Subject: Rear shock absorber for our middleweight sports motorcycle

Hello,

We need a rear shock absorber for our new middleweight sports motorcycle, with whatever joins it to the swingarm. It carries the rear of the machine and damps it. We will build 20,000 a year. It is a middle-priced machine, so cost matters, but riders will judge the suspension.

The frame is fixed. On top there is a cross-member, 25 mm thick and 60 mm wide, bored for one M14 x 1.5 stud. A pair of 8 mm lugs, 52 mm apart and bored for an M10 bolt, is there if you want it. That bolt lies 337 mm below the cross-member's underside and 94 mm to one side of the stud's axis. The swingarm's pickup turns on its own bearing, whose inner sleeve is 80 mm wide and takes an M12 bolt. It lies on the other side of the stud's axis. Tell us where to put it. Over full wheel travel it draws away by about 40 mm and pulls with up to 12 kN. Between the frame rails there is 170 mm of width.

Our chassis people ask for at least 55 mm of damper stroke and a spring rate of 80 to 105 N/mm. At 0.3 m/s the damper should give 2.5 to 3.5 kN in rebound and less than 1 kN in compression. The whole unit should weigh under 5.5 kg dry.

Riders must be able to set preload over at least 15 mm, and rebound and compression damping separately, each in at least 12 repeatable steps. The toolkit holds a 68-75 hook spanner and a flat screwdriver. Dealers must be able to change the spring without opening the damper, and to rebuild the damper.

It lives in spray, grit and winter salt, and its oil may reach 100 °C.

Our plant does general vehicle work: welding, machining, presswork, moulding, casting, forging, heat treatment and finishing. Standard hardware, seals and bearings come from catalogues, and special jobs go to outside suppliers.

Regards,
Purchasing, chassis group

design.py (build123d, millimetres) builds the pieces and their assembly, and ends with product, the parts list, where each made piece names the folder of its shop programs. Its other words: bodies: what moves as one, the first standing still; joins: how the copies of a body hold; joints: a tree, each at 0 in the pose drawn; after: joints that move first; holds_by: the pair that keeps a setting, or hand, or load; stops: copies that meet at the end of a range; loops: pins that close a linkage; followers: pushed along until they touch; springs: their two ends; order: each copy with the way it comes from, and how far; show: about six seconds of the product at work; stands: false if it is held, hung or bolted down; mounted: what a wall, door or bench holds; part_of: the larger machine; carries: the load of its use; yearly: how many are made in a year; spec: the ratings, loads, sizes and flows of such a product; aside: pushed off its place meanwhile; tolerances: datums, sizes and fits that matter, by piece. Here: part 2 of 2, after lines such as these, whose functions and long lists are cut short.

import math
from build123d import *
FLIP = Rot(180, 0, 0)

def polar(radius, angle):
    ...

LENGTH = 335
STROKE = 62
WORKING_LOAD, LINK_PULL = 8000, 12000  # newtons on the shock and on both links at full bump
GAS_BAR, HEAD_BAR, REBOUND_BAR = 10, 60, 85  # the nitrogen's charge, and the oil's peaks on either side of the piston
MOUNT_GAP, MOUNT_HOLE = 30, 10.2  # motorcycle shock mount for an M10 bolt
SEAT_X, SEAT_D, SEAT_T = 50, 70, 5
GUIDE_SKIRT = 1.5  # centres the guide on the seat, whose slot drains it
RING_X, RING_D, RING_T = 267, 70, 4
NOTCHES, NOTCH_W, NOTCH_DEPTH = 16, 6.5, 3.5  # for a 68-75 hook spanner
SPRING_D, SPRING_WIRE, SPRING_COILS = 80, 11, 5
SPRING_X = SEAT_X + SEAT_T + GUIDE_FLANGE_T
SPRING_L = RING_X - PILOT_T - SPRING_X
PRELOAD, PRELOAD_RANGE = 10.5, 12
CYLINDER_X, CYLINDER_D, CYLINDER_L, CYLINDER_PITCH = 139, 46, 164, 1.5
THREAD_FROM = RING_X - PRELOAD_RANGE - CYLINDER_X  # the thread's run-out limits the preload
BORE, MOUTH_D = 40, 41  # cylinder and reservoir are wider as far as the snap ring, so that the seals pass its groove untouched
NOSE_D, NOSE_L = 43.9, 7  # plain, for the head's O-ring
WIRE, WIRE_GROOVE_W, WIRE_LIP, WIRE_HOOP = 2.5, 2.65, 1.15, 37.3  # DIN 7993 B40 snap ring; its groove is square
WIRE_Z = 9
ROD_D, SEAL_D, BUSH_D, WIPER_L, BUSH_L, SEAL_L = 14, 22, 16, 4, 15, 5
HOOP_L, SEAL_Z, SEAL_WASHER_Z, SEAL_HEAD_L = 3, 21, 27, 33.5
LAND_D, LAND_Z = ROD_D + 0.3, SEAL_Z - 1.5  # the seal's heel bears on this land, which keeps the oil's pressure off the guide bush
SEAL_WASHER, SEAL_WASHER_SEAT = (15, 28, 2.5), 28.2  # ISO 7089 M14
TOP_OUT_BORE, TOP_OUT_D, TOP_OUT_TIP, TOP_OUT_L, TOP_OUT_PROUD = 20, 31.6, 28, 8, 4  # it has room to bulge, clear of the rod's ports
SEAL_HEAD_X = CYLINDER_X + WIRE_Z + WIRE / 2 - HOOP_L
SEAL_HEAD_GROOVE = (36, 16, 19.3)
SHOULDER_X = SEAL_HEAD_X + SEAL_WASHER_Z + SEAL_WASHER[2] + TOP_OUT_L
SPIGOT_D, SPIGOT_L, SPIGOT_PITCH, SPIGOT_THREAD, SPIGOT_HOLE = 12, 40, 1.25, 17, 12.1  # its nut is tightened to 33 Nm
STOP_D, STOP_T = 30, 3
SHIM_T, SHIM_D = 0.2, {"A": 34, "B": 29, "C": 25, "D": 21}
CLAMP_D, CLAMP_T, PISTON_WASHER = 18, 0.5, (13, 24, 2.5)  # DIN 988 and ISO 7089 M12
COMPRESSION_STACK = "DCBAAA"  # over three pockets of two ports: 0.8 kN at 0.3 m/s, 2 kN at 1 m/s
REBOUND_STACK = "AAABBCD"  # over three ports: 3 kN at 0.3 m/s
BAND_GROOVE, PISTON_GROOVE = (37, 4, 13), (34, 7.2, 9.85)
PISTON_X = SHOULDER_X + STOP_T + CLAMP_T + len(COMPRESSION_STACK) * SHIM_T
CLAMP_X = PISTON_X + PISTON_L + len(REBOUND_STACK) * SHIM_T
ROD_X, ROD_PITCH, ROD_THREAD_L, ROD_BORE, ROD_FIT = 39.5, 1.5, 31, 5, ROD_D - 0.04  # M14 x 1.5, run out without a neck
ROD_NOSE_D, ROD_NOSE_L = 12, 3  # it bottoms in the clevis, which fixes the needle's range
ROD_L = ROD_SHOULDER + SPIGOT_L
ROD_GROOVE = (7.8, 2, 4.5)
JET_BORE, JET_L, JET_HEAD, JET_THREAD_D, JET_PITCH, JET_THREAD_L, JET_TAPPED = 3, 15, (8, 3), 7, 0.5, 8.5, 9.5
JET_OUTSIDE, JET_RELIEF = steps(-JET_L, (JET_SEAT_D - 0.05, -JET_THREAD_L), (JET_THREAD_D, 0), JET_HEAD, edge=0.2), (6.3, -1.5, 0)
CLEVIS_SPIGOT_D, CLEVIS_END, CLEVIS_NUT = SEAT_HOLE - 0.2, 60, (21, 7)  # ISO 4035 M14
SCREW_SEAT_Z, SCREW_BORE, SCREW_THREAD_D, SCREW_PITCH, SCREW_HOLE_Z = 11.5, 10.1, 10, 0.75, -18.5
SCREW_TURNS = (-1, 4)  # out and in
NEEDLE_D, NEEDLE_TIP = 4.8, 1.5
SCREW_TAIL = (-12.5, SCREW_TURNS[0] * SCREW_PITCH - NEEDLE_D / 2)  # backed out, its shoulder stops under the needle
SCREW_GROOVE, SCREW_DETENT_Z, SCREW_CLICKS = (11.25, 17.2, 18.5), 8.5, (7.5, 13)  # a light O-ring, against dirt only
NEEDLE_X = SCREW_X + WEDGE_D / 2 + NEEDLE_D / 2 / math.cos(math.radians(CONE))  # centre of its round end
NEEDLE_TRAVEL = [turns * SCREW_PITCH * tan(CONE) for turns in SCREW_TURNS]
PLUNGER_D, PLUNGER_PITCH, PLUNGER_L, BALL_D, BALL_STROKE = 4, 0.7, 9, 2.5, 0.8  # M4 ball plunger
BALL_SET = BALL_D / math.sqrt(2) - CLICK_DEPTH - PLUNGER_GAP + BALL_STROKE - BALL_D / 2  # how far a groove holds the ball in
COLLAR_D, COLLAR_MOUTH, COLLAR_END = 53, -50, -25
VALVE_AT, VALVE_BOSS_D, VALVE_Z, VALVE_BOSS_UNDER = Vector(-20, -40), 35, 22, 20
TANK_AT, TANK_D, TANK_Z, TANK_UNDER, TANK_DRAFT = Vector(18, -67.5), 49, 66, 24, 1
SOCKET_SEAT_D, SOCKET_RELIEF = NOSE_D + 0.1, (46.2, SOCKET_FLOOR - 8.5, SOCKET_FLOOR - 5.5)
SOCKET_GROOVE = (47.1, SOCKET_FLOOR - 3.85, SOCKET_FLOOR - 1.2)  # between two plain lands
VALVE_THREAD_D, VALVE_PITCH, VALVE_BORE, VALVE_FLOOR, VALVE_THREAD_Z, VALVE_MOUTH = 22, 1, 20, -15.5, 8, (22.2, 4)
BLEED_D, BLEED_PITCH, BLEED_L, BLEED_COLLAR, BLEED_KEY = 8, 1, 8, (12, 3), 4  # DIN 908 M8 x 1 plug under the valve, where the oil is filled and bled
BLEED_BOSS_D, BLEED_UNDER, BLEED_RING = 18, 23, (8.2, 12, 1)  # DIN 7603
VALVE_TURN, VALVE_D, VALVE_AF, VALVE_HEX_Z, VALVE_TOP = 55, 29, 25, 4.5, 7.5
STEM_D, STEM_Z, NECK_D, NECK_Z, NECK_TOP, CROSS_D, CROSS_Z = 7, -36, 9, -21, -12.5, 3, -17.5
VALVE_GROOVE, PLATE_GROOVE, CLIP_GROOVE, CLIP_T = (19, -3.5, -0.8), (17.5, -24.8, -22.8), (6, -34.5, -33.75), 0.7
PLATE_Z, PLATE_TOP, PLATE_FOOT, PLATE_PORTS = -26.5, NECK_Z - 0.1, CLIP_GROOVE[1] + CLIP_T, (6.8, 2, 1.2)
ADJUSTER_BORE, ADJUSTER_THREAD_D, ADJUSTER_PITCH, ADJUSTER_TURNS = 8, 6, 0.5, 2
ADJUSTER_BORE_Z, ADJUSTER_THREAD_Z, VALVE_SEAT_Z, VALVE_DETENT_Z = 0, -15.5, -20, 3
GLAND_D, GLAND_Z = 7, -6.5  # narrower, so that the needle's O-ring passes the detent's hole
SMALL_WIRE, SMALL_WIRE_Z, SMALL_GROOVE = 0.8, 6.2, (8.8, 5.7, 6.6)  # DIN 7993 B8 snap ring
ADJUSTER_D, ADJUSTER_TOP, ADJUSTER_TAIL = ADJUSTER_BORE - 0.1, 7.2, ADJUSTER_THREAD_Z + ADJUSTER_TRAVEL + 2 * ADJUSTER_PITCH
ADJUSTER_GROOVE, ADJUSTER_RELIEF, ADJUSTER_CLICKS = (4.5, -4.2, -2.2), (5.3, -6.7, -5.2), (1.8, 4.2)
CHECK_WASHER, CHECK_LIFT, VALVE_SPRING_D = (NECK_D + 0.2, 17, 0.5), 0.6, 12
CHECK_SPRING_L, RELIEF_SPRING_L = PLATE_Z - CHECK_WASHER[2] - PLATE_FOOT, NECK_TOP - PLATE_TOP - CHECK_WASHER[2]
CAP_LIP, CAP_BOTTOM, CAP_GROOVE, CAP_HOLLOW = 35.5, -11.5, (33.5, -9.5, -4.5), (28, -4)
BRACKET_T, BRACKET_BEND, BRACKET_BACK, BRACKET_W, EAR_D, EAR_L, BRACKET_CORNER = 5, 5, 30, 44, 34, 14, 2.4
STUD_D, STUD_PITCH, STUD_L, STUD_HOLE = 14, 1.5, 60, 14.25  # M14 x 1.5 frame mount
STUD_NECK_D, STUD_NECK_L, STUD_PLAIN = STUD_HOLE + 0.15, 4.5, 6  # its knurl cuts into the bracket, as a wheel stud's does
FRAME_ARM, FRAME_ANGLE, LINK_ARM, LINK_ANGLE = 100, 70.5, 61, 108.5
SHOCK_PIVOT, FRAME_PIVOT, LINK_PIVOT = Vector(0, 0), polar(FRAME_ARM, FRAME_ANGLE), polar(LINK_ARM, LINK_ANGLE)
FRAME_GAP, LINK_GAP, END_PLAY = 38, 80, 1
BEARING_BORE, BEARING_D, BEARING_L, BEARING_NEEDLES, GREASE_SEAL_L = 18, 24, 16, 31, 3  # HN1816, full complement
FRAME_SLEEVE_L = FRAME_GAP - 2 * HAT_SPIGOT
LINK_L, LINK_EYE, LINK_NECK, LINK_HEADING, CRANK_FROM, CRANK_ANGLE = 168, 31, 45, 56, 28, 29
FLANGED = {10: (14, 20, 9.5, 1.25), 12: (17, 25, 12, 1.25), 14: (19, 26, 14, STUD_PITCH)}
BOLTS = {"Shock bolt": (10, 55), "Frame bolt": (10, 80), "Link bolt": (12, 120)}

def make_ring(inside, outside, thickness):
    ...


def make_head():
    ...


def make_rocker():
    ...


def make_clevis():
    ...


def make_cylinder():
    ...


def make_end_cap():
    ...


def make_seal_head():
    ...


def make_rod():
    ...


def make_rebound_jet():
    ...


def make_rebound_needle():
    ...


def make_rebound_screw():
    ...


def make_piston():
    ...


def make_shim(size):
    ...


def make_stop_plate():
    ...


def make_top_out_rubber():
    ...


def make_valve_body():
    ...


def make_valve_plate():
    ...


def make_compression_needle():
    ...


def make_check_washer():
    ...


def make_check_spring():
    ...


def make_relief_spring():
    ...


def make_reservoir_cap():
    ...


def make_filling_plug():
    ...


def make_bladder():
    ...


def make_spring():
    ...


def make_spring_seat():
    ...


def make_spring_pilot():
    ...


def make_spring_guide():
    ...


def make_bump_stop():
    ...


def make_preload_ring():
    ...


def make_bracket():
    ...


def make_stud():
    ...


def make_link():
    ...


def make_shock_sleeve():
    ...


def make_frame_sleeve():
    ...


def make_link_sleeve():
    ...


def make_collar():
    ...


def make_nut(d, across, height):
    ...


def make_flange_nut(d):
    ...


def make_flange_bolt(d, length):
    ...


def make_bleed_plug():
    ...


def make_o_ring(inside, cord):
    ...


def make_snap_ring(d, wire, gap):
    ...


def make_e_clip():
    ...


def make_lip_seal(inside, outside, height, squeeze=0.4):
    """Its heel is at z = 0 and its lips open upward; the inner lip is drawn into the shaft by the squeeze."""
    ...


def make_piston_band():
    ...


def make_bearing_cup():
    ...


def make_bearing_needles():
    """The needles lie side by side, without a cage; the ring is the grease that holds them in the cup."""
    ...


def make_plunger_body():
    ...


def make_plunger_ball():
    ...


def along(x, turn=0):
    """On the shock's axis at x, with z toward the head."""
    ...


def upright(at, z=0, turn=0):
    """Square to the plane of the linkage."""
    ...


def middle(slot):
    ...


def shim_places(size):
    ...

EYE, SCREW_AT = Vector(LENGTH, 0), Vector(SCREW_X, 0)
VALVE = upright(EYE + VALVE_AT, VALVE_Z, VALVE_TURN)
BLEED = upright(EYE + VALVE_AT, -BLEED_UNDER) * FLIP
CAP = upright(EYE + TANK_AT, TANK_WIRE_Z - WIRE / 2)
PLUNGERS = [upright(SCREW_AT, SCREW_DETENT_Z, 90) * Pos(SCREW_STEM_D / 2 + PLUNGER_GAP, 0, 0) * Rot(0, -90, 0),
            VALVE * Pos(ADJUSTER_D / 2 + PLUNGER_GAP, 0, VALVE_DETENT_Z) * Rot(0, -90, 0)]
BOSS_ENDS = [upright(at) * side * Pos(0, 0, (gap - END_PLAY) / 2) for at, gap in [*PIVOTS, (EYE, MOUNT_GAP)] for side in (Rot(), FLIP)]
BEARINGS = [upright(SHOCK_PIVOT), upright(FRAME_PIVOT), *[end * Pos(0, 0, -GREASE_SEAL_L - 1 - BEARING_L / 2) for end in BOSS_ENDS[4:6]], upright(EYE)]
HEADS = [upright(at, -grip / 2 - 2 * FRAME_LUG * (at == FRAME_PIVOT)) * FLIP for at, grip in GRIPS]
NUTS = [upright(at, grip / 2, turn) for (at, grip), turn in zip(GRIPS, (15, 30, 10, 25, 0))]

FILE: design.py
O_RINGS = {"Head": (43, 2), "Seal head": (SEAL_HEAD_GROOVE[0], 2.5), "Needle": (NEEDLE_D, 1.9), "Piston": (PISTON_GROOVE[0], 2), "Screw": (11, 1),
           "Valve": (VALVE_GROOVE[0], 2), "Plate": (PLATE_GROOVE[0], 1.5), "Adjuster": (ADJUSTER_GROOVE[0], 1.5)}

if __name__ == "__main__":
    assembly = Compound(children=[
        upright(EYE) * make_head(),  # Head-1

        along(LENGTH) * middle(SOCKET_GROOVE) * make_o_ring(*O_RINGS["Head"]),  # Head O-ring-1
        BLEED * make_ring(*BLEED_RING),  # Bleed ring-1
        BLEED * Pos(0, 0, BLEED_RING[2]) * make_bleed_plug(),  # Bleed plug-1
        along(CYLINDER_X) * make_cylinder(),  # Cylinder-1
        along(RING_X, 180 / NOTCHES) * make_preload_ring(),  # Preload ring-1
        along(RING_X + RING_T) * make_preload_ring(),  # Preload ring-2
        along(RING_X) * make_spring_pilot(),  # Spring pilot-1
        along(CYLINDER_X) * make_end_cap(),  # End cap-1
        *[place * make_snap_ring(BORE, WIRE, 12) for place in (along(CYLINDER_X + WIRE_Z), CAP * Pos(0, 0, WIRE / 2) * Rot(0, 0, 200))],  # Snap ring
        along(SEAL_HEAD_X) * make_seal_head(),  # Seal head-1
        along(SEAL_HEAD_X) * middle(SEAL_HEAD_GROOVE) * make_o_ring(*O_RINGS["Seal head"]),  # Seal head O-ring-1
        along(SEAL_HEAD_X + WIPER_L) * FLIP * make_lip_seal(ROD_D, SEAL_D, WIPER_L),  # Wiper-1
        along(SEAL_HEAD_X + LAND_Z - BUSH_L) * make_ring(ROD_D, BUSH_D, BUSH_L),  # Guide bush-1

        along(SEAL_HEAD_X + SEAL_Z) * make_lip_seal(ROD_D, SEAL_D + 0.3, SEAL_L, 1.2),  # Rod seal-1
        along(SEAL_HEAD_X + SEAL_WASHER_Z) * make_ring(*SEAL_WASHER),  # Seal washer-1
        along(SHOULDER_X - TOP_OUT_L) * make_top_out_rubber(),  # Top-out rubber-1
        along(ROD_X) * make_rod(),  # Rod-1
        along(ROD_X) * middle(ROD_GROOVE) * make_o_ring(*O_RINGS["Needle"]),  # Needle O-ring-1
        along(ROD_X + ROD_L) * make_rebound_jet(),  # Rebound jet-1
        along(NEEDLE_X) * make_rebound_needle(),  # Rebound needle-1
        along(SHOULDER_X) * make_stop_plate(),  # Stop plate-1
        *[along(x) * make_ring(SPIGOT_D, CLAMP_D, CLAMP_T) for x in (SHOULDER_X + STOP_T, CLAMP_X)],  # Clamp shim
        *[place * make_shim("A") for place in shim_places("A")],  # Shim A
        *[place * make_shim("B") for place in shim_places("B")],  # Shim B
        *[place * make_shim("C") for place in shim_places("C")],  # Shim C
        *[place * make_shim("D") for place in shim_places("D")],  # Shim D
        along(PISTON_X) * make_piston(),  # Piston-1
        along(PISTON_X) * middle(PISTON_GROOVE) * make_o_ring(*O_RINGS["Piston"]),  # Piston O-ring-1
        along(PISTON_X + BAND_GROOVE[1] + 0.1) * make_piston_band(),  # Piston band-1
        along(CLAMP_X + CLAMP_T) * make_ring(*PISTON_WASHER),  # Piston washer-1
        along(CLAMP_X + CLAMP_T + PISTON_WASHER[2]) * make_flange_nut(SPIGOT_D),  # Piston nut-1
        upright(SHOCK_PIVOT) * make_clevis(),  # Clevis-1
        along(CLEVIS_END) * make_nut(ROD_D, *CLEVIS_NUT),  # Clevis nut-1
        upright(SCREW_AT, 0, 90) * make_rebound_screw(),  # Rebound screw-1
        upright(SCREW_AT) * middle(SCREW_GROOVE) * make_o_ring(*O_RINGS["Screw"]),  # Screw O-ring-1
        *[place * make_plunger_body() for place in PLUNGERS],  # Plunger
        *[place * make_plunger_ball() for place in PLUNGERS],  # Plunger ball
        along(SEAT_X) * make_spring_seat(),  # Spring seat-1
        along(SEAT_X + SEAT_T) * make_spring_guide(),  # Spring guide-1
        along(SEAT_X + SEAT_T) * make_bump_stop(),  # Bump stop-1
        along(SPRING_X, -90) * make_spring(),  # Spring-1
        VALVE * make_valve_body(),  # Valve body-1
        VALVE * middle(VALVE_GROOVE) * make_o_ring(*O_RINGS["Valve"]),  # Valve O-ring-1
        VALVE * middle(PLATE_GROOVE) * make_o_ring(*O_RINGS["Plate"]),  # Plate O-ring-1
        VALVE * make_compression_needle(),  # Compression needle-1
        VALVE * middle(ADJUSTER_GROOVE) * make_o_ring(*O_RINGS["Adjuster"]),  # Adjuster O-ring-1
        VALVE * Pos(0, 0, SMALL_WIRE_Z) * make_snap_ring(ADJUSTER_BORE, SMALL_WIRE, 3),  # Adjuster ring-1
        VALVE * make_valve_plate(),  # Valve plate-1
        *[VALVE * Pos(0, 0, z) * make_check_washer() for z in (PLATE_Z - CHECK_WASHER[2], PLATE_TOP)],  # Check washer
        VALVE * Pos(0, 0, PLATE_FOOT) * make_check_spring(),  # Check spring-1
        VALVE * Pos(0, 0, NECK_TOP - RELIEF_SPRING_L) * make_relief_spring(),  # Relief spring-1
        VALVE * Pos(0, 0, CLIP_GROOVE[1]) * make_e_clip(),  # E-clip-1
        CAP * make_reservoir_cap(),  # Reservoir cap-1
        CAP * Pos(0, 0, CAP_HOLLOW[1]) * make_filling_plug(),  # Filling plug-1
        CAP * make_bladder(),  # Bladder-1
        upright(EYE) * make_bracket(),  # Bracket-1
        along(LENGTH + BRACKET_BACK - BRACKET_T) * make_stud(),  # Stud-1
        *[along(LENGTH + BRACKET_BACK + k * SEAL_WASHER[2]) * make_ring(*SEAL_WASHER) for k in (0, 1)],  # Ride-height washer
        along(LENGTH + BRACKET_BACK + 2 * SEAL_WASHER[2], 10) * make_flange_nut(STUD_D),  # Stud nut-1
        upright(SHOCK_PIVOT) * make_rocker(),  # Rocker-1
        *[place * make_bearing_cup() for place in BEARINGS],  # Bearing cup
        *[place * make_bearing_needles() for place in BEARINGS],  # Bearing needles
        *[end * Pos(0, 0, -GREASE_SEAL_L) * make_lip_seal(BEARING_BORE, BEARING_D + 0.5, GREASE_SEAL_L, 0.8) for end in BOSS_ENDS],  # Grease seal
        *[upright(at, -MOUNT_GAP / 2) * make_shock_sleeve() for at in (SHOCK_PIVOT, EYE)],  # Shock sleeve
        upright(FRAME_PIVOT, -FRAME_SLEEVE_L / 2) * make_frame_sleeve(),  # Frame sleeve-1
        upright(LINK_PIVOT, -LINK_GAP / 2) * make_link_sleeve(),  # Link sleeve-1
        *[upright(FRAME_PIVOT) * side * Pos(0, 0, FRAME_GAP / 2) * make_collar() for side in (Rot(), FLIP)],  # Collar
        *[upright(LINK_PIVOT, 0, LINK_HEADING) * side * Pos(0, 0, LINK_GAP / 2) * make_link() for side in (Rot(), FLIP)],  # Link
        *[place * make_flange_bolt(*BOLTS["Shock bolt"]) for place in HEADS[:2]],  # Shock bolt
        HEADS[2] * make_flange_bolt(*BOLTS["Frame bolt"]),  # Frame bolt-1
        *[place * make_flange_bolt(*BOLTS["Link bolt"]) for place in HEADS[3:]],  # Link bolt
        *[place * make_flange_nut(10) for place in NUTS[:3]],  # Pivot nut
        *[place * make_flange_nut(12) for place in NUTS[3:]],  # Link nut
    ])


def point(place, z=0):
    return list((place * Pos(0, 0, z)).position)


def way(place):
    return list(place.z_axis.direction)


def copies(*names):
    """A name without a number stands for its first copy; (name, 1, 2) for those copies."""
    return [f"{name}-1" for name in names if isinstance(name, str)] + [f"{name[0]}-{k}" for name in names if isinstance(name, tuple) for k in name[1:]]


def thread(male, d, pitch, z0, z1, on=Location()):
    return {"male": male, "d": d, "pitch": pitch, "from": point(on, z0), "to": point(on, z1)}


def made(name, material, finish, *threads, **more):
    return {name: {"folder": name.lower().replace(" ", "_").replace("-", "_"), "material": material, "finish": finish, **({"threads": threads} if threads else {}), **more}}


def bought(name, what, material, finish, *threads, **more):
    return {name: {"bought": what, "material": material, "finish": finish, **({"threads": threads} if threads else {}), **more}}


def put(source, travel, *names, **more):
    return {"put": [name if name[0] == "@" or name[-1].isdigit() else f"{name}-1" for name in names], "from": source, "travel": travel, **more}


def group(name, first, *rest):
    return {"group": name, "steps": [{"put": copies(first)}, *rest]}


def shim_steps(stack, before=""):
    return [put(EAST, 45, f"Shim {letter}-{(before + stack[:k + 1]).count(letter)}") for k, letter in enumerate(stack)]


def link_stop(side):
    """The swing of the links at which their far bolt meets the spring."""
    return math.degrees(math.asin((side * (SPRING_D + BOLTS["Link bolt"][0]) / 2 - LINK_PIVOT.Y) / LINK_L)) - LINK_HEADING


EAST, WEST, ABOVE, BELOW = [1, 0, 0], [-1, 0, 0], [0, 0, 1], [0, 0, -1]
ALONG_X = Plane.YZ.location
REACH = (EYE - FRAME_PIVOT).length
ROCKER_SWING = math.degrees(math.acos((FRAME_ARM**2 + REACH**2 - LENGTH**2) / (2 * FRAME_ARM * REACH)) - math.acos((FRAME_ARM**2 + REACH**2 - (LENGTH - STROKE) ** 2) / (2 * FRAME_ARM * REACH)))
BACK_OFF = 360 * (LENGTH + COLLAR_MOUTH - RING_X - 2 * RING_T) / CYLINDER_PITCH
SEAT_LIFT = CLEVIS_END + CLEVIS_NUT[1] + 0.5 - SEAT_X  # a press holds the spring back while the seat goes in
HEAD_SIDE = point(along(CYLINDER_X + CYLINDER_L - 10))
SHIMS = [(f"Shim {size}", *range(1, len(shim_places(size)) + 1)) for size in SHIM_D]
ALLOY, TURNING_STEEL, BLACK = "aluminium 6061-T6", "free-cutting steel 11SMnPb30", "#17171b paint"
BEARING, PLUNGER = "drawn cup needle bearing HN1816, full complement, 18 x 24 x 16", "ball plunger M4 x 9, slot, stainless, with thread lock, reinforced spring, 12 to 22 N"

product = {
    "name": "Motorcycle rear shock with rocker linkage",
    "yearly": 20000,
    "part_of": "motorcycle",
    "stands": False,
    # The frame is clamped under the stud's nut and by a lug on each collar, the swingarm's sleeve between the links; without them the frame bolt hangs by its nut
    "mounted": ["Stud-1", "Frame bolt-1", "Collar-2"],
    "pieces": {
        **made("Head", "aluminium A356", "#26262b paint", thread(False, CYLINDER_D, CYLINDER_PITCH, COLLAR_MOUTH, SOCKET_RELIEF[1], ALONG_X),
               thread(False, VALVE_THREAD_D, VALVE_PITCH, VALVE_THREAD_Z, VALVE_Z - VALVE_MOUTH[1], Pos(VALVE_AT)), thread(False, BLEED_D, BLEED_PITCH, -BLEED_UNDER, VALVE_FLOOR, Pos(VALVE_AT))),
        **made("Cylinder", "structural steel S355", BLACK, thread(True, CYLINDER_D, CYLINDER_PITCH, THREAD_FROM, CYLINDER_L - NOSE_L)),
        **made("Preload ring", "steel C45", "zinc steel", thread(False, CYLINDER_D, CYLINDER_PITCH, 0, RING_T)),
        **made("Spring pilot", ALLOY, "aluminium"),
        **made("End cap", ALLOY, "aluminium"),
        **made("Seal head", ALLOY, "aluminium"),
        **made("Top-out rubber", "rubber NBR", "black rubber"),
        **made("Rod", "alloy steel 42CrMo4", "chrome", thread(True, ROD_D, ROD_PITCH, ROD_NOSE_L, ROD_THREAD_L), thread(True, SPIGOT_D, SPIGOT_PITCH, ROD_L - SPIGOT_THREAD, ROD_L),
               thread(False, JET_THREAD_D, JET_PITCH, ROD_L - JET_TAPPED, ROD_L)),
        **made("Rebound jet", "brass C360", "brass", thread(True, JET_THREAD_D, JET_PITCH, -JET_THREAD_L, JET_RELIEF[1])),
        **made("Rebound needle", "stainless steel 303", "stainless steel"),
        **made("Stop plate", "steel C45", "steel"),
        **{name: entry for size in SHIM_D for name, entry in made(f"Shim {size}", "spring steel", "steel").items()},
        **made("Piston", TURNING_STEEL, "steel"),
        **made("Clevis", ALLOY, "aluminium", thread(False, ROD_D, ROD_PITCH, ROD_X + 1.5 * ROD_PITCH, CLEVIS_END, ALONG_X),
               thread(False, SCREW_THREAD_D, SCREW_PITCH, SCREW_HOLE_Z + 2 * SCREW_PITCH, SCREW_TAIL[1], Pos(SCREW_AT))),
        **made("Rebound screw", TURNING_STEEL, "blackened steel", thread(True, SCREW_THREAD_D, SCREW_PITCH, *SCREW_TAIL)),
        **made("Spring seat", "steel C45", "zinc steel"),
        **made("Spring guide", "PA6", "#18181b plastic"),
        **made("Bump stop", "foam", "#d9c9a0 plastic"),  # microcellular polyurethane
        # At full bump it sees 1,070 MPa, and 1,240 at most preload: its wire is 54SiCr6, shot peened and preset after tempering
        **made("Spring", "spring steel", "#0c0c0f paint"),
        **made("Valve body", ALLOY, "aluminium", thread(True, VALVE_THREAD_D, VALVE_PITCH, NECK_TOP, VALVE_GROOVE[1]), thread(False, ADJUSTER_THREAD_D, ADJUSTER_PITCH, ADJUSTER_THREAD_Z, GLAND_Z)),
        **made("Compression needle", "stainless steel 303", "stainless steel", thread(True, ADJUSTER_THREAD_D, ADJUSTER_PITCH, ADJUSTER_TAIL, ADJUSTER_RELIEF[1])),
        **made("Check washer", "spring steel", "steel"),
        **made("Check spring", "spring steel", "steel"),
        **made("Relief spring", "spring steel", "steel"),
        **made("Valve plate", TURNING_STEEL, "steel"),
        **made("Reservoir cap", ALLOY, "aluminium"),
        **made("Filling plug", "rubber NBR", "black rubber"),
        **made("Bladder", "rubber NBR", "black rubber"),
        **made("Bracket", "mild steel S235", "zinc steel"),
        **made("Stud", "bolt steel 23MnB4", "zinc steel", thread(True, STUD_D, STUD_PITCH, STUD_PLAIN, STUD_L)),
        **made("Rocker", ALLOY, "cast aluminium"),
        **{name: entry for pivot in ("Shock", "Frame", "Link") for name, entry in made(f"{pivot} sleeve", "case-hardening steel 16MnCr5", "steel").items()},
        **made("Collar", TURNING_STEEL, "blackened steel"),
        **made("Link", "alloy steel 42CrMo4", "zinc steel"),
        # The O-rings are of 70 Shore A; the needle's is harder, since it holds the rebound pressure across the needle's play in the rod
        **{f"{name} O-ring": {"bought": f"ORING {inside}x{cord}", "material": "rubber NBR" + ", 90 Shore A" * (name == "Needle")} for name, (inside, cord) in O_RINGS.items()},
        **bought("Snap ring", "round wire snap ring DIN 7993 B40, in a bore 40, wire 2.5, stainless", "stainless spring steel", "stainless steel", grams=4.35, flexible=True),
        **bought("Adjuster ring", "round wire snap ring DIN 7993 B8, in a bore 8, wire 0.8, stainless", "stainless spring steel", "stainless steel", grams=0.1, flexible=True),
        **bought("Wiper", "metal-cased rod wiper 14 x 22 x 4", "rubber NBR", "black rubber", grams=2),
        **bought("Rod seal", "shock absorber rod seal 14 x 22 x 5, metal-cased NBR lip with PTFE back-up ring, 100 bar, 3 m/s, 120 C", "rubber NBR", "black rubber", grams=2.5),
        **bought("Guide bush", "wrapped composite bush 14 x 16 x 15", "mild steel strip with sintered bronze and PTFE lining", "tin-plated steel", grams=5.3),
        **bought("Piston band", "piston guide band 40 x 37 x 8.8, filled PTFE", "PTFE", "#6b5a3a plastic", grams=4, flexible=True),
        **bought("Clamp shim", "shim ring 12 x 18 x 0.5, steel, DIN 988", "steel", "steel", grams=0.5),
        **bought("Grease seal", "needle bearing seal G 18 x 24 x 3", "rubber NBR", "black rubber", grams=1),
        **bought("Bearing cup", BEARING, "case-hardened sheet steel", "bright steel", grams=9.9),

        **bought("Bearing needles", BEARING, "bearing steel 100Cr6 needles", "bright steel", grams=9.6),
        **bought("Plunger", PLUNGER, "stainless steel", "stainless steel", thread(True, PLUNGER_D, PLUNGER_PITCH, -PLUNGER_L, 0), grams=0.67),
        **bought("Plunger ball", PLUNGER, "hardened stainless steel", "stainless steel", grams=0.06),
        **bought("Bleed plug", "screw plug DIN908 M8x1, steel, hexagon socket 4", "mild steel S235", "zinc steel", thread(True, BLEED_D, BLEED_PITCH, -1.5 * BLEED_PITCH, -BLEED_L), grams=5.1),
        **bought("Bleed ring", "flat sealing ring DIN 7603 8 x 12 x 1, copper, for M8", "copper, annealed", "copper", grams=0.54),
        **{name: entry for bolt, (d, length) in BOLTS.items() for name, entry in
           bought(bolt, f"hex flange bolt M{d} x 1.25 x {length}, class 10.9, zinc plated", "steel, class 10.9", "zinc steel", thread(True, d, FLANGED[d][3], 2 * d + 2 - length, -length)).items()},
        **{name: entry for nut, d in (("Pivot nut", 10), ("Link nut", 12), ("Stud nut", STUD_D), ("Piston nut", SPIGOT_D)) for name, entry in
           bought(nut, f"all-metal self-locking flange nut M{d} x {FLANGED[d][3]}, class 10, zinc plated", "steel, class 10", "zinc steel", thread(False, d, FLANGED[d][3], 0, FLANGED[d][2])).items()},
        "Seal washer": {"bought": "ISO7089 M14"},
        "Ride-height washer": {"bought": "ISO7089 M14"},
        "Piston washer": {"bought": "ISO7089 M12"},
        "Clevis nut": {"bought": "ISO4035 M14x1.5"},
        "E-clip": {"bought": "DIN6799 6"},
    },

    "bodies": {
        "frame": copies("Bracket", "Stud", "Stud nut", ("Shock sleeve", 2), "Frame sleeve", "Frame bolt", ("Ride-height washer", 1, 2), ("Shock bolt", 2), ("Pivot nut", 2, 3), ("Collar", 1, 2), ("Bearing needles", 2, 5)),
        "damper": copies("Head", ("Bearing cup", 5), ("Grease seal", 7, 8), "Head O-ring", "Bleed ring", "Bleed plug", "Cylinder", "End cap", "Seal head", "Seal head O-ring", "Wiper", "Guide bush", "Rod seal", "Seal washer", "Top-out rubber", "Valve body", "Valve O-ring",
                         "Plate O-ring", "Adjuster ring", "Valve plate", "Check spring", "Relief spring", "E-clip", "Reservoir cap", "Filling plug", "Bladder", ("Snap ring", 1, 2), ("Plunger", 2)),
        "rod": copies("Rod", "Needle O-ring", "Rebound jet", "Stop plate", "Piston", "Piston O-ring", "Piston band", "Piston washer", "Piston nut", "Clevis", "Clevis nut", "Plunger", "Spring seat", "Spring guide",
                      "Bump stop", "Shock sleeve", "Shock bolt", "Pivot nut", "Bearing needles", ("Clamp shim", 1, 2), *SHIMS),
        "rocker": copies("Rocker", ("Bearing cup", 1, 2, 3, 4), ("Grease seal", *range(1, 7))),
        "links": copies("Link sleeve", ("Link", 1, 2), ("Link bolt", 1, 2), ("Link nut", 1, 2), ("Bearing needles", 3, 4)),
        "preload ring": ["Preload ring-1"],
        "pilot": copies("Spring pilot", "Spring"),
        "lock ring": ["Preload ring-2"],
        "rebound screw": copies("Rebound screw", "Screw O-ring"),
        "rebound needle": ["Rebound needle-1"],
        "rebound ball": ["Plunger ball-1"],
        "compression needle": copies("Compression needle", "Adjuster O-ring"),
        "compression ball": ["Plunger ball-2"],
        "return washer": ["Check washer-1"],
        "relief washer": ["Check washer-2"],
    },
    "joins": [
        ["Stud-1", "Bracket-1", "press"],
        ["End cap-1", "Cylinder-1", "press"],
        ["Guide bush-1", "Seal head-1", "press"], ["Wiper-1", "Seal head-1", "press"], ["Rod seal-1", "Seal head-1", "press"], ["Top-out rubber-1", "Seal head-1", "press"], ["Filling plug-1", "Reservoir cap-1", "press"],
        ["Bladder-1", "Head-1", "press"],  # its bead is squeezed between cap and bore, and the snap ring holds both
        *[[copy, "Rocker-1", "press"] for copy in copies(("Bearing cup", 1, 2, 3, 4), ("Grease seal", *range(1, 7)))],
        *[[copy, "Head-1", "press"] for copy in copies(("Bearing cup", 5), ("Grease seal", 7, 8))],
    ],
    "joints": [
        {"name": "rocker", "type": "hinge", "on": "frame", "moves": "rocker", "at": point(upright(FRAME_PIVOT)), "axis": ABOVE, "range": [0, ROCKER_SWING]},  # ended by the stroke's stops
        {"name": "eye", "type": "hinge", "on": "frame", "moves": "damper", "at": point(upright(EYE)), "axis": ABOVE},  # the loop lets it rock by 1 degree only
        {"name": "stroke", "type": "slide", "on": "damper", "moves": "rod", "at": point(along(SEAL_HEAD_X)), "axis": EAST, "range": [0, STROKE]},
        {"name": "links", "type": "hinge", "on": "rocker", "moves": "links", "at": point(upright(LINK_PIVOT)), "axis": ABOVE, "range": [link_stop(1), 360 + link_stop(-1)]},
        # The lock ring also follows the preload ring down the thread, and is jammed on it there
        {"name": "lock ring", "type": "screw", "on": "damper", "moves": "lock ring", "at": point(along(RING_X)), "axis": EAST, "pitch": CYLINDER_PITCH, "range": [0, BACK_OFF], "holds_by": ["Preload ring-2", "Preload ring-1"]},
        {"name": "preload", "type": "screw", "on": "damper", "moves": "preload ring", "at": point(along(RING_X)), "axis": WEST, "pitch": CYLINDER_PITCH, "range": [-BACK_OFF, 360 * PRELOAD_RANGE / CYLINDER_PITCH],
         "after": {"lock ring": BACK_OFF}, "holds_by": ["Preload ring-2", "Preload ring-1"]},
        {"name": "pilot", "type": "slide", "on": "damper", "moves": "pilot", "at": point(along(RING_X)), "axis": WEST, "range": [-BACK_OFF / 360 * CYLINDER_PITCH, PRELOAD_RANGE], "holds_by": "load"},
        {"name": "rebound", "type": "screw", "on": "rod", "moves": "rebound screw", "at": point(upright(SCREW_AT)), "axis": BELOW, "pitch": SCREW_PITCH, "range": [360 * turns for turns in SCREW_TURNS], "holds_by": ["Plunger ball-1", "Rebound screw-1"]},
        {"name": "needle", "type": "slide", "on": "rod", "moves": "rebound needle", "at": point(along(NEEDLE_X)), "axis": EAST, "range": NEEDLE_TRAVEL, "holds_by": "load"},
        {"name": "compression", "type": "screw", "on": "damper", "moves": "compression needle", "at": point(VALVE), "axis": BELOW, "pitch": ADJUSTER_PITCH, "range": [-360 * ADJUSTER_TURNS, 360 * ADJUSTER_TURNS],
         "holds_by": ["Plunger ball-2", "Compression needle-1"]},
        # The oil lifts each washer until its spring balances it, well short of solid
        {"name": "return valve", "type": "slide", "on": "damper", "moves": "return washer", "at": point(VALVE, PLATE_Z), "axis": BELOW, "range": [0, CHECK_LIFT], "holds_by": "load"},
        {"name": "relief valve", "type": "slide", "on": "damper", "moves": "relief washer", "at": point(VALVE, PLATE_TOP), "axis": ABOVE, "range": [0, CHECK_LIFT], "holds_by": "load"},
        {"name": "rebound click", "type": "slide", "on": "rod", "moves": "rebound ball", "at": point(PLUNGERS[0]), "axis": way(PLUNGERS[0]), "range": [BALL_SET - BALL_STROKE, BALL_SET]},
        {"name": "compression click", "type": "slide", "on": "damper", "moves": "compression ball", "at": point(PLUNGERS[1]), "axis": way(PLUNGERS[1]), "range": [BALL_SET - BALL_STROKE, BALL_SET]},
    ],
    "loops": [{"between": ["rod", "rocker"], "at": point(upright(SHOCK_PIVOT)), "axis": ABOVE}],
    "followers": [
        {"joint": "pilot", "between": ["Spring pilot-1", "Preload ring-1"], "toward": -1},
        {"joint": "needle", "between": ["Rebound needle-1", "Rebound screw-1"], "toward": -1},
        {"joint": "rebound click", "between": ["Plunger ball-1", "Rebound screw-1"], "toward": 1},
        {"joint": "compression click", "between": ["Plunger ball-2", "Compression needle-1"], "toward": 1},
    ],
    "stops": [
        {"joint": "rebound", "at": 360 * SCREW_TURNS[0], "between": ["Rebound screw-1", "Rebound needle-1"]},
        {"joint": "stroke", "at": 0, "between": ["Stop plate-1", "Top-out rubber-1"]},
        {"joint": "stroke", "at": STROKE, "between": ["End cap-1", "Bump stop-1"]},  # the foam is squeezed over the last 12
        {"joint": "needle", "at": NEEDLE_TRAVEL[1], "between": ["Rebound needle-1", "Rebound jet-1"]},
        {"joint": "compression", "at": 360 * ADJUSTER_TURNS, "between": ["Compression needle-1", "Valve body-1"]},
        {"joint": "compression", "at": -360 * ADJUSTER_TURNS, "between": ["Compression needle-1", "Adjuster ring-1"]},
        {"joint": "return valve", "at": 0, "between": ["Check washer-1", "Valve plate-1"]},
        {"joint": "relief valve", "at": 0, "between": ["Check washer-2", "Valve plate-1"]},
    ],
    "springs": [
        {"copy": "Spring-1", "from": ["rod", point(along(SPRING_X))], "to": ["pilot", point(along(SPRING_X + SPRING_L))]},
        {"copy": "Check spring-1", "from": ["damper", point(VALVE, PLATE_FOOT)], "to": ["return washer", point(VALVE, PLATE_FOOT + CHECK_SPRING_L)]},
        {"copy": "Relief spring-1", "from": ["relief washer", point(VALVE, NECK_TOP - RELIEF_SPRING_L)], "to": ["damper", point(VALVE, NECK_TOP)]},
    ],
    "carries": [{"on": ["Shock bolt-1"], "newtons": WORKING_LOAD, "way": EAST}],
    "spec": {
        "grams": 5100,
        "mates": [["Stud-1", f"M{STUD_D}x{STUD_PITCH}"]],
        "work": [{"drive": "rebound", "by": "hand", "out": "needle", "travel": 1}],
        "loads": [{"in": "Cylinder-1", "bar": REBOUND_BAR}, {"in": "Head-1", "bar": HEAD_BAR}, {"on": "Link bolt-2", "newtons": LINK_PULL, "way": list(polar(1, LINK_HEADING))}],
        "flows": [
            {"of": "oil", "bar": GAS_BAR, "in": HEAD_SIDE, "out": point(upright(EYE + TANK_AT + polar(BORE / 2 - 1.3, 144))), "open": {"compression": 0}, "shut": {"compression": 360 * ADJUSTER_TURNS}},
            {"of": "oil", "bar": GAS_BAR, "in": point(along(SHOULDER_X) * Pos(BORE / 2 - 2, 0)), "out": HEAD_SIDE, "open": {"rebound": 0}, "shut": {"rebound": 360 * SCREW_TURNS[1]}},
        ],
    },
    "tolerances": {"Seal head": {"features": [{"at": [BUSH_D / 2, 0, LAND_Z - BUSH_L / 2], "size": "H7"}]}},  # ISO 3547 housing for the wrapped bush
    "order": [
        {"put": ["Head-1"]},
        put(ABOVE, 30, "Bearing cup-5", "Bearing needles-5"),
        put(ABOVE, 10, "Grease seal-7"),
        put(BELOW, 10, "Grease seal-8"),
        put(ABOVE, 35, "Shock sleeve-2"),
        put(WEST, 25, "Head O-ring"),
        group("tube", "Cylinder", put(EAST, 45, "Preload ring-1"), put(EAST, 40, "Preload ring-2"), put(WEST, 135, "Spring pilot")),
        put(WEST, 25, "@tube"),  # cylinder, valve body, jet and clevis nut go on with thread locker, which has no join here
        group("valve", "Valve body", put(BELOW, 40, "Valve O-ring"), put(BELOW, 25, "Relief spring"), put(BELOW, 20, "Check washer-2"),
              group("plate", "Valve plate", put(BELOW, 15, "Plate O-ring")), put(BELOW, 20, "@plate"), put(BELOW, 15, "Check washer-1"), put(BELOW, 15, "Check spring"),
              put(list(polar(-1, VALVE_TURN)), 15, "E-clip"), group("adjuster", "Compression needle", put(BELOW, 25, "Adjuster O-ring")), put(ABOVE, 35, "@adjuster"),
              put(ABOVE, 5, "Adjuster ring"), put(way(PLUNGERS[1] * FLIP), 15, "Plunger-2", "Plunger ball-2")),
        put(ABOVE, 45, "@valve"),
        group("gas", "Reservoir cap", put(BELOW, 15, "Filling plug"), put(BELOW, 15, "Bladder")),
        put(ABOVE, 95, "@gas"),
        put(ABOVE, 10, "Snap ring-2"),  # with the cap pushed in; the gas then seats it
        group("gland", "Seal head", put(WEST, 25, "Guide bush"), put(WEST, 10, "Wiper"), put(EAST, 20, "Rod seal"), put(EAST, 15, "Seal washer"), put(EAST, 10, "Top-out rubber"), put(WEST, 25, "Seal head O-ring")),
        group("piston", "Piston", put(EAST, 15, "Piston O-ring"), put(EAST, 15, "Piston band")),
        group("fork", "Clevis", group("wedge", "Rebound screw", put(ABOVE, 10, "Screw O-ring")), put(ABOVE, 35, "@wedge"), put([0, 1, 0], 15, "Plunger-1", "Plunger ball-1")),
        group("rod", "Rod", put(WEST, 10, "Needle O-ring"), put(EAST, 20, "Rebound jet"), put(WEST, 180, "Rebound needle"), put(WEST, 40, "Clevis nut"), put(WEST, 35, "@fork"),
              put(EAST, 175, "Bump stop"), put(EAST, 95, "End cap"), put(EAST, 85, "Snap ring-1"), put(EAST, 85, "@gland"), put(EAST, 45, "Stop plate"), put(EAST, 45, "Clamp shim-1"),
              *shim_steps(COMPRESSION_STACK), put(EAST, 45, "@piston"), *shim_steps(REBOUND_STACK, COMPRESSION_STACK), put(EAST, 25, "Clamp shim-2"), put(EAST, 25, "Piston washer"), put(EAST, 25, "Piston nut")),
        # Snap ring and end cap wait on the rod: the ring goes in with the seal head pushed in, and the cap is pressed home after it
        put(WEST, 95, "@rod"),
        put(BELOW, 10, "Bleed ring"),
        put(BELOW, 15, "Bleed plug"),  # after the oil is filled under vacuum, and before the gas
        put(WEST, 285, "Spring"),
        put(WEST, 165, "Spring guide"),
        {"put": ["Spring seat-1"], "path": [[SEAT_LIFT, 0, 0], [0, -SEAT_D, 0]], "aside": {copy: [SEAT_LIFT + 2 * GUIDE_SKIRT, 0, 0] for copy in copies("Spring guide", "Bump stop")}},
        group("mount", "Bracket", put(WEST, 65, "Stud"), put(EAST, 60, "Ride-height washer-1"), put(EAST, 60, "Ride-height washer-2"), put(EAST, 60, "Stud nut")),
        put(EAST, 45, "@mount"),
        put(BELOW, 60, "Shock bolt-2"),
        put(ABOVE, 25, "Pivot nut-2"),
        group("rocker", "Rocker", *[put(way(place), 30, f"Bearing cup-{k}", f"Bearing needles-{k}") for k, place in enumerate(BEARINGS[:4], 1)],
              *[put(way(end), 10, f"Grease seal-{k}") for k, end in enumerate(BOSS_ENDS[:6], 1)], put(ABOVE, 85, "Shock sleeve", "Frame sleeve", "Link sleeve")),
        put(WEST, 60, "@rocker"),
        put(BELOW, 60, "Shock bolt-1"),
        put(ABOVE, 25, "Pivot nut-1"),
        put(ABOVE, 15, "Collar-1"),
        put(BELOW, 15, "Collar-2"),
        put(BELOW, 75, "Frame bolt"),
        put(ABOVE, 25, "Pivot nut-3"),
        put(BELOW, 20, "Link-2"),
        put(BELOW, 125, "Link bolt-1", "Link bolt-2"),
        put(ABOVE, 35, "Link-1"),
        put(ABOVE, 25, "Link nut-1", "Link nut-2"),
    ],
    "show": [
        {"move": {"rocker": ROCKER_SWING, "links": -ROCKER_SWING}, "seconds": 1.2},
        {"move": {"rocker": 0, "links": 0}, "seconds": 1.6},
        {"move": {"rebound": 360, "compression": 360}, "seconds": 0.8},
        {"move": {"rocker": ROCKER_SWING, "links": -ROCKER_SWING}, "seconds": 1.2},
        {"move": {"rocker": 0, "links": 0}, "seconds": 1.6},
    ],
}
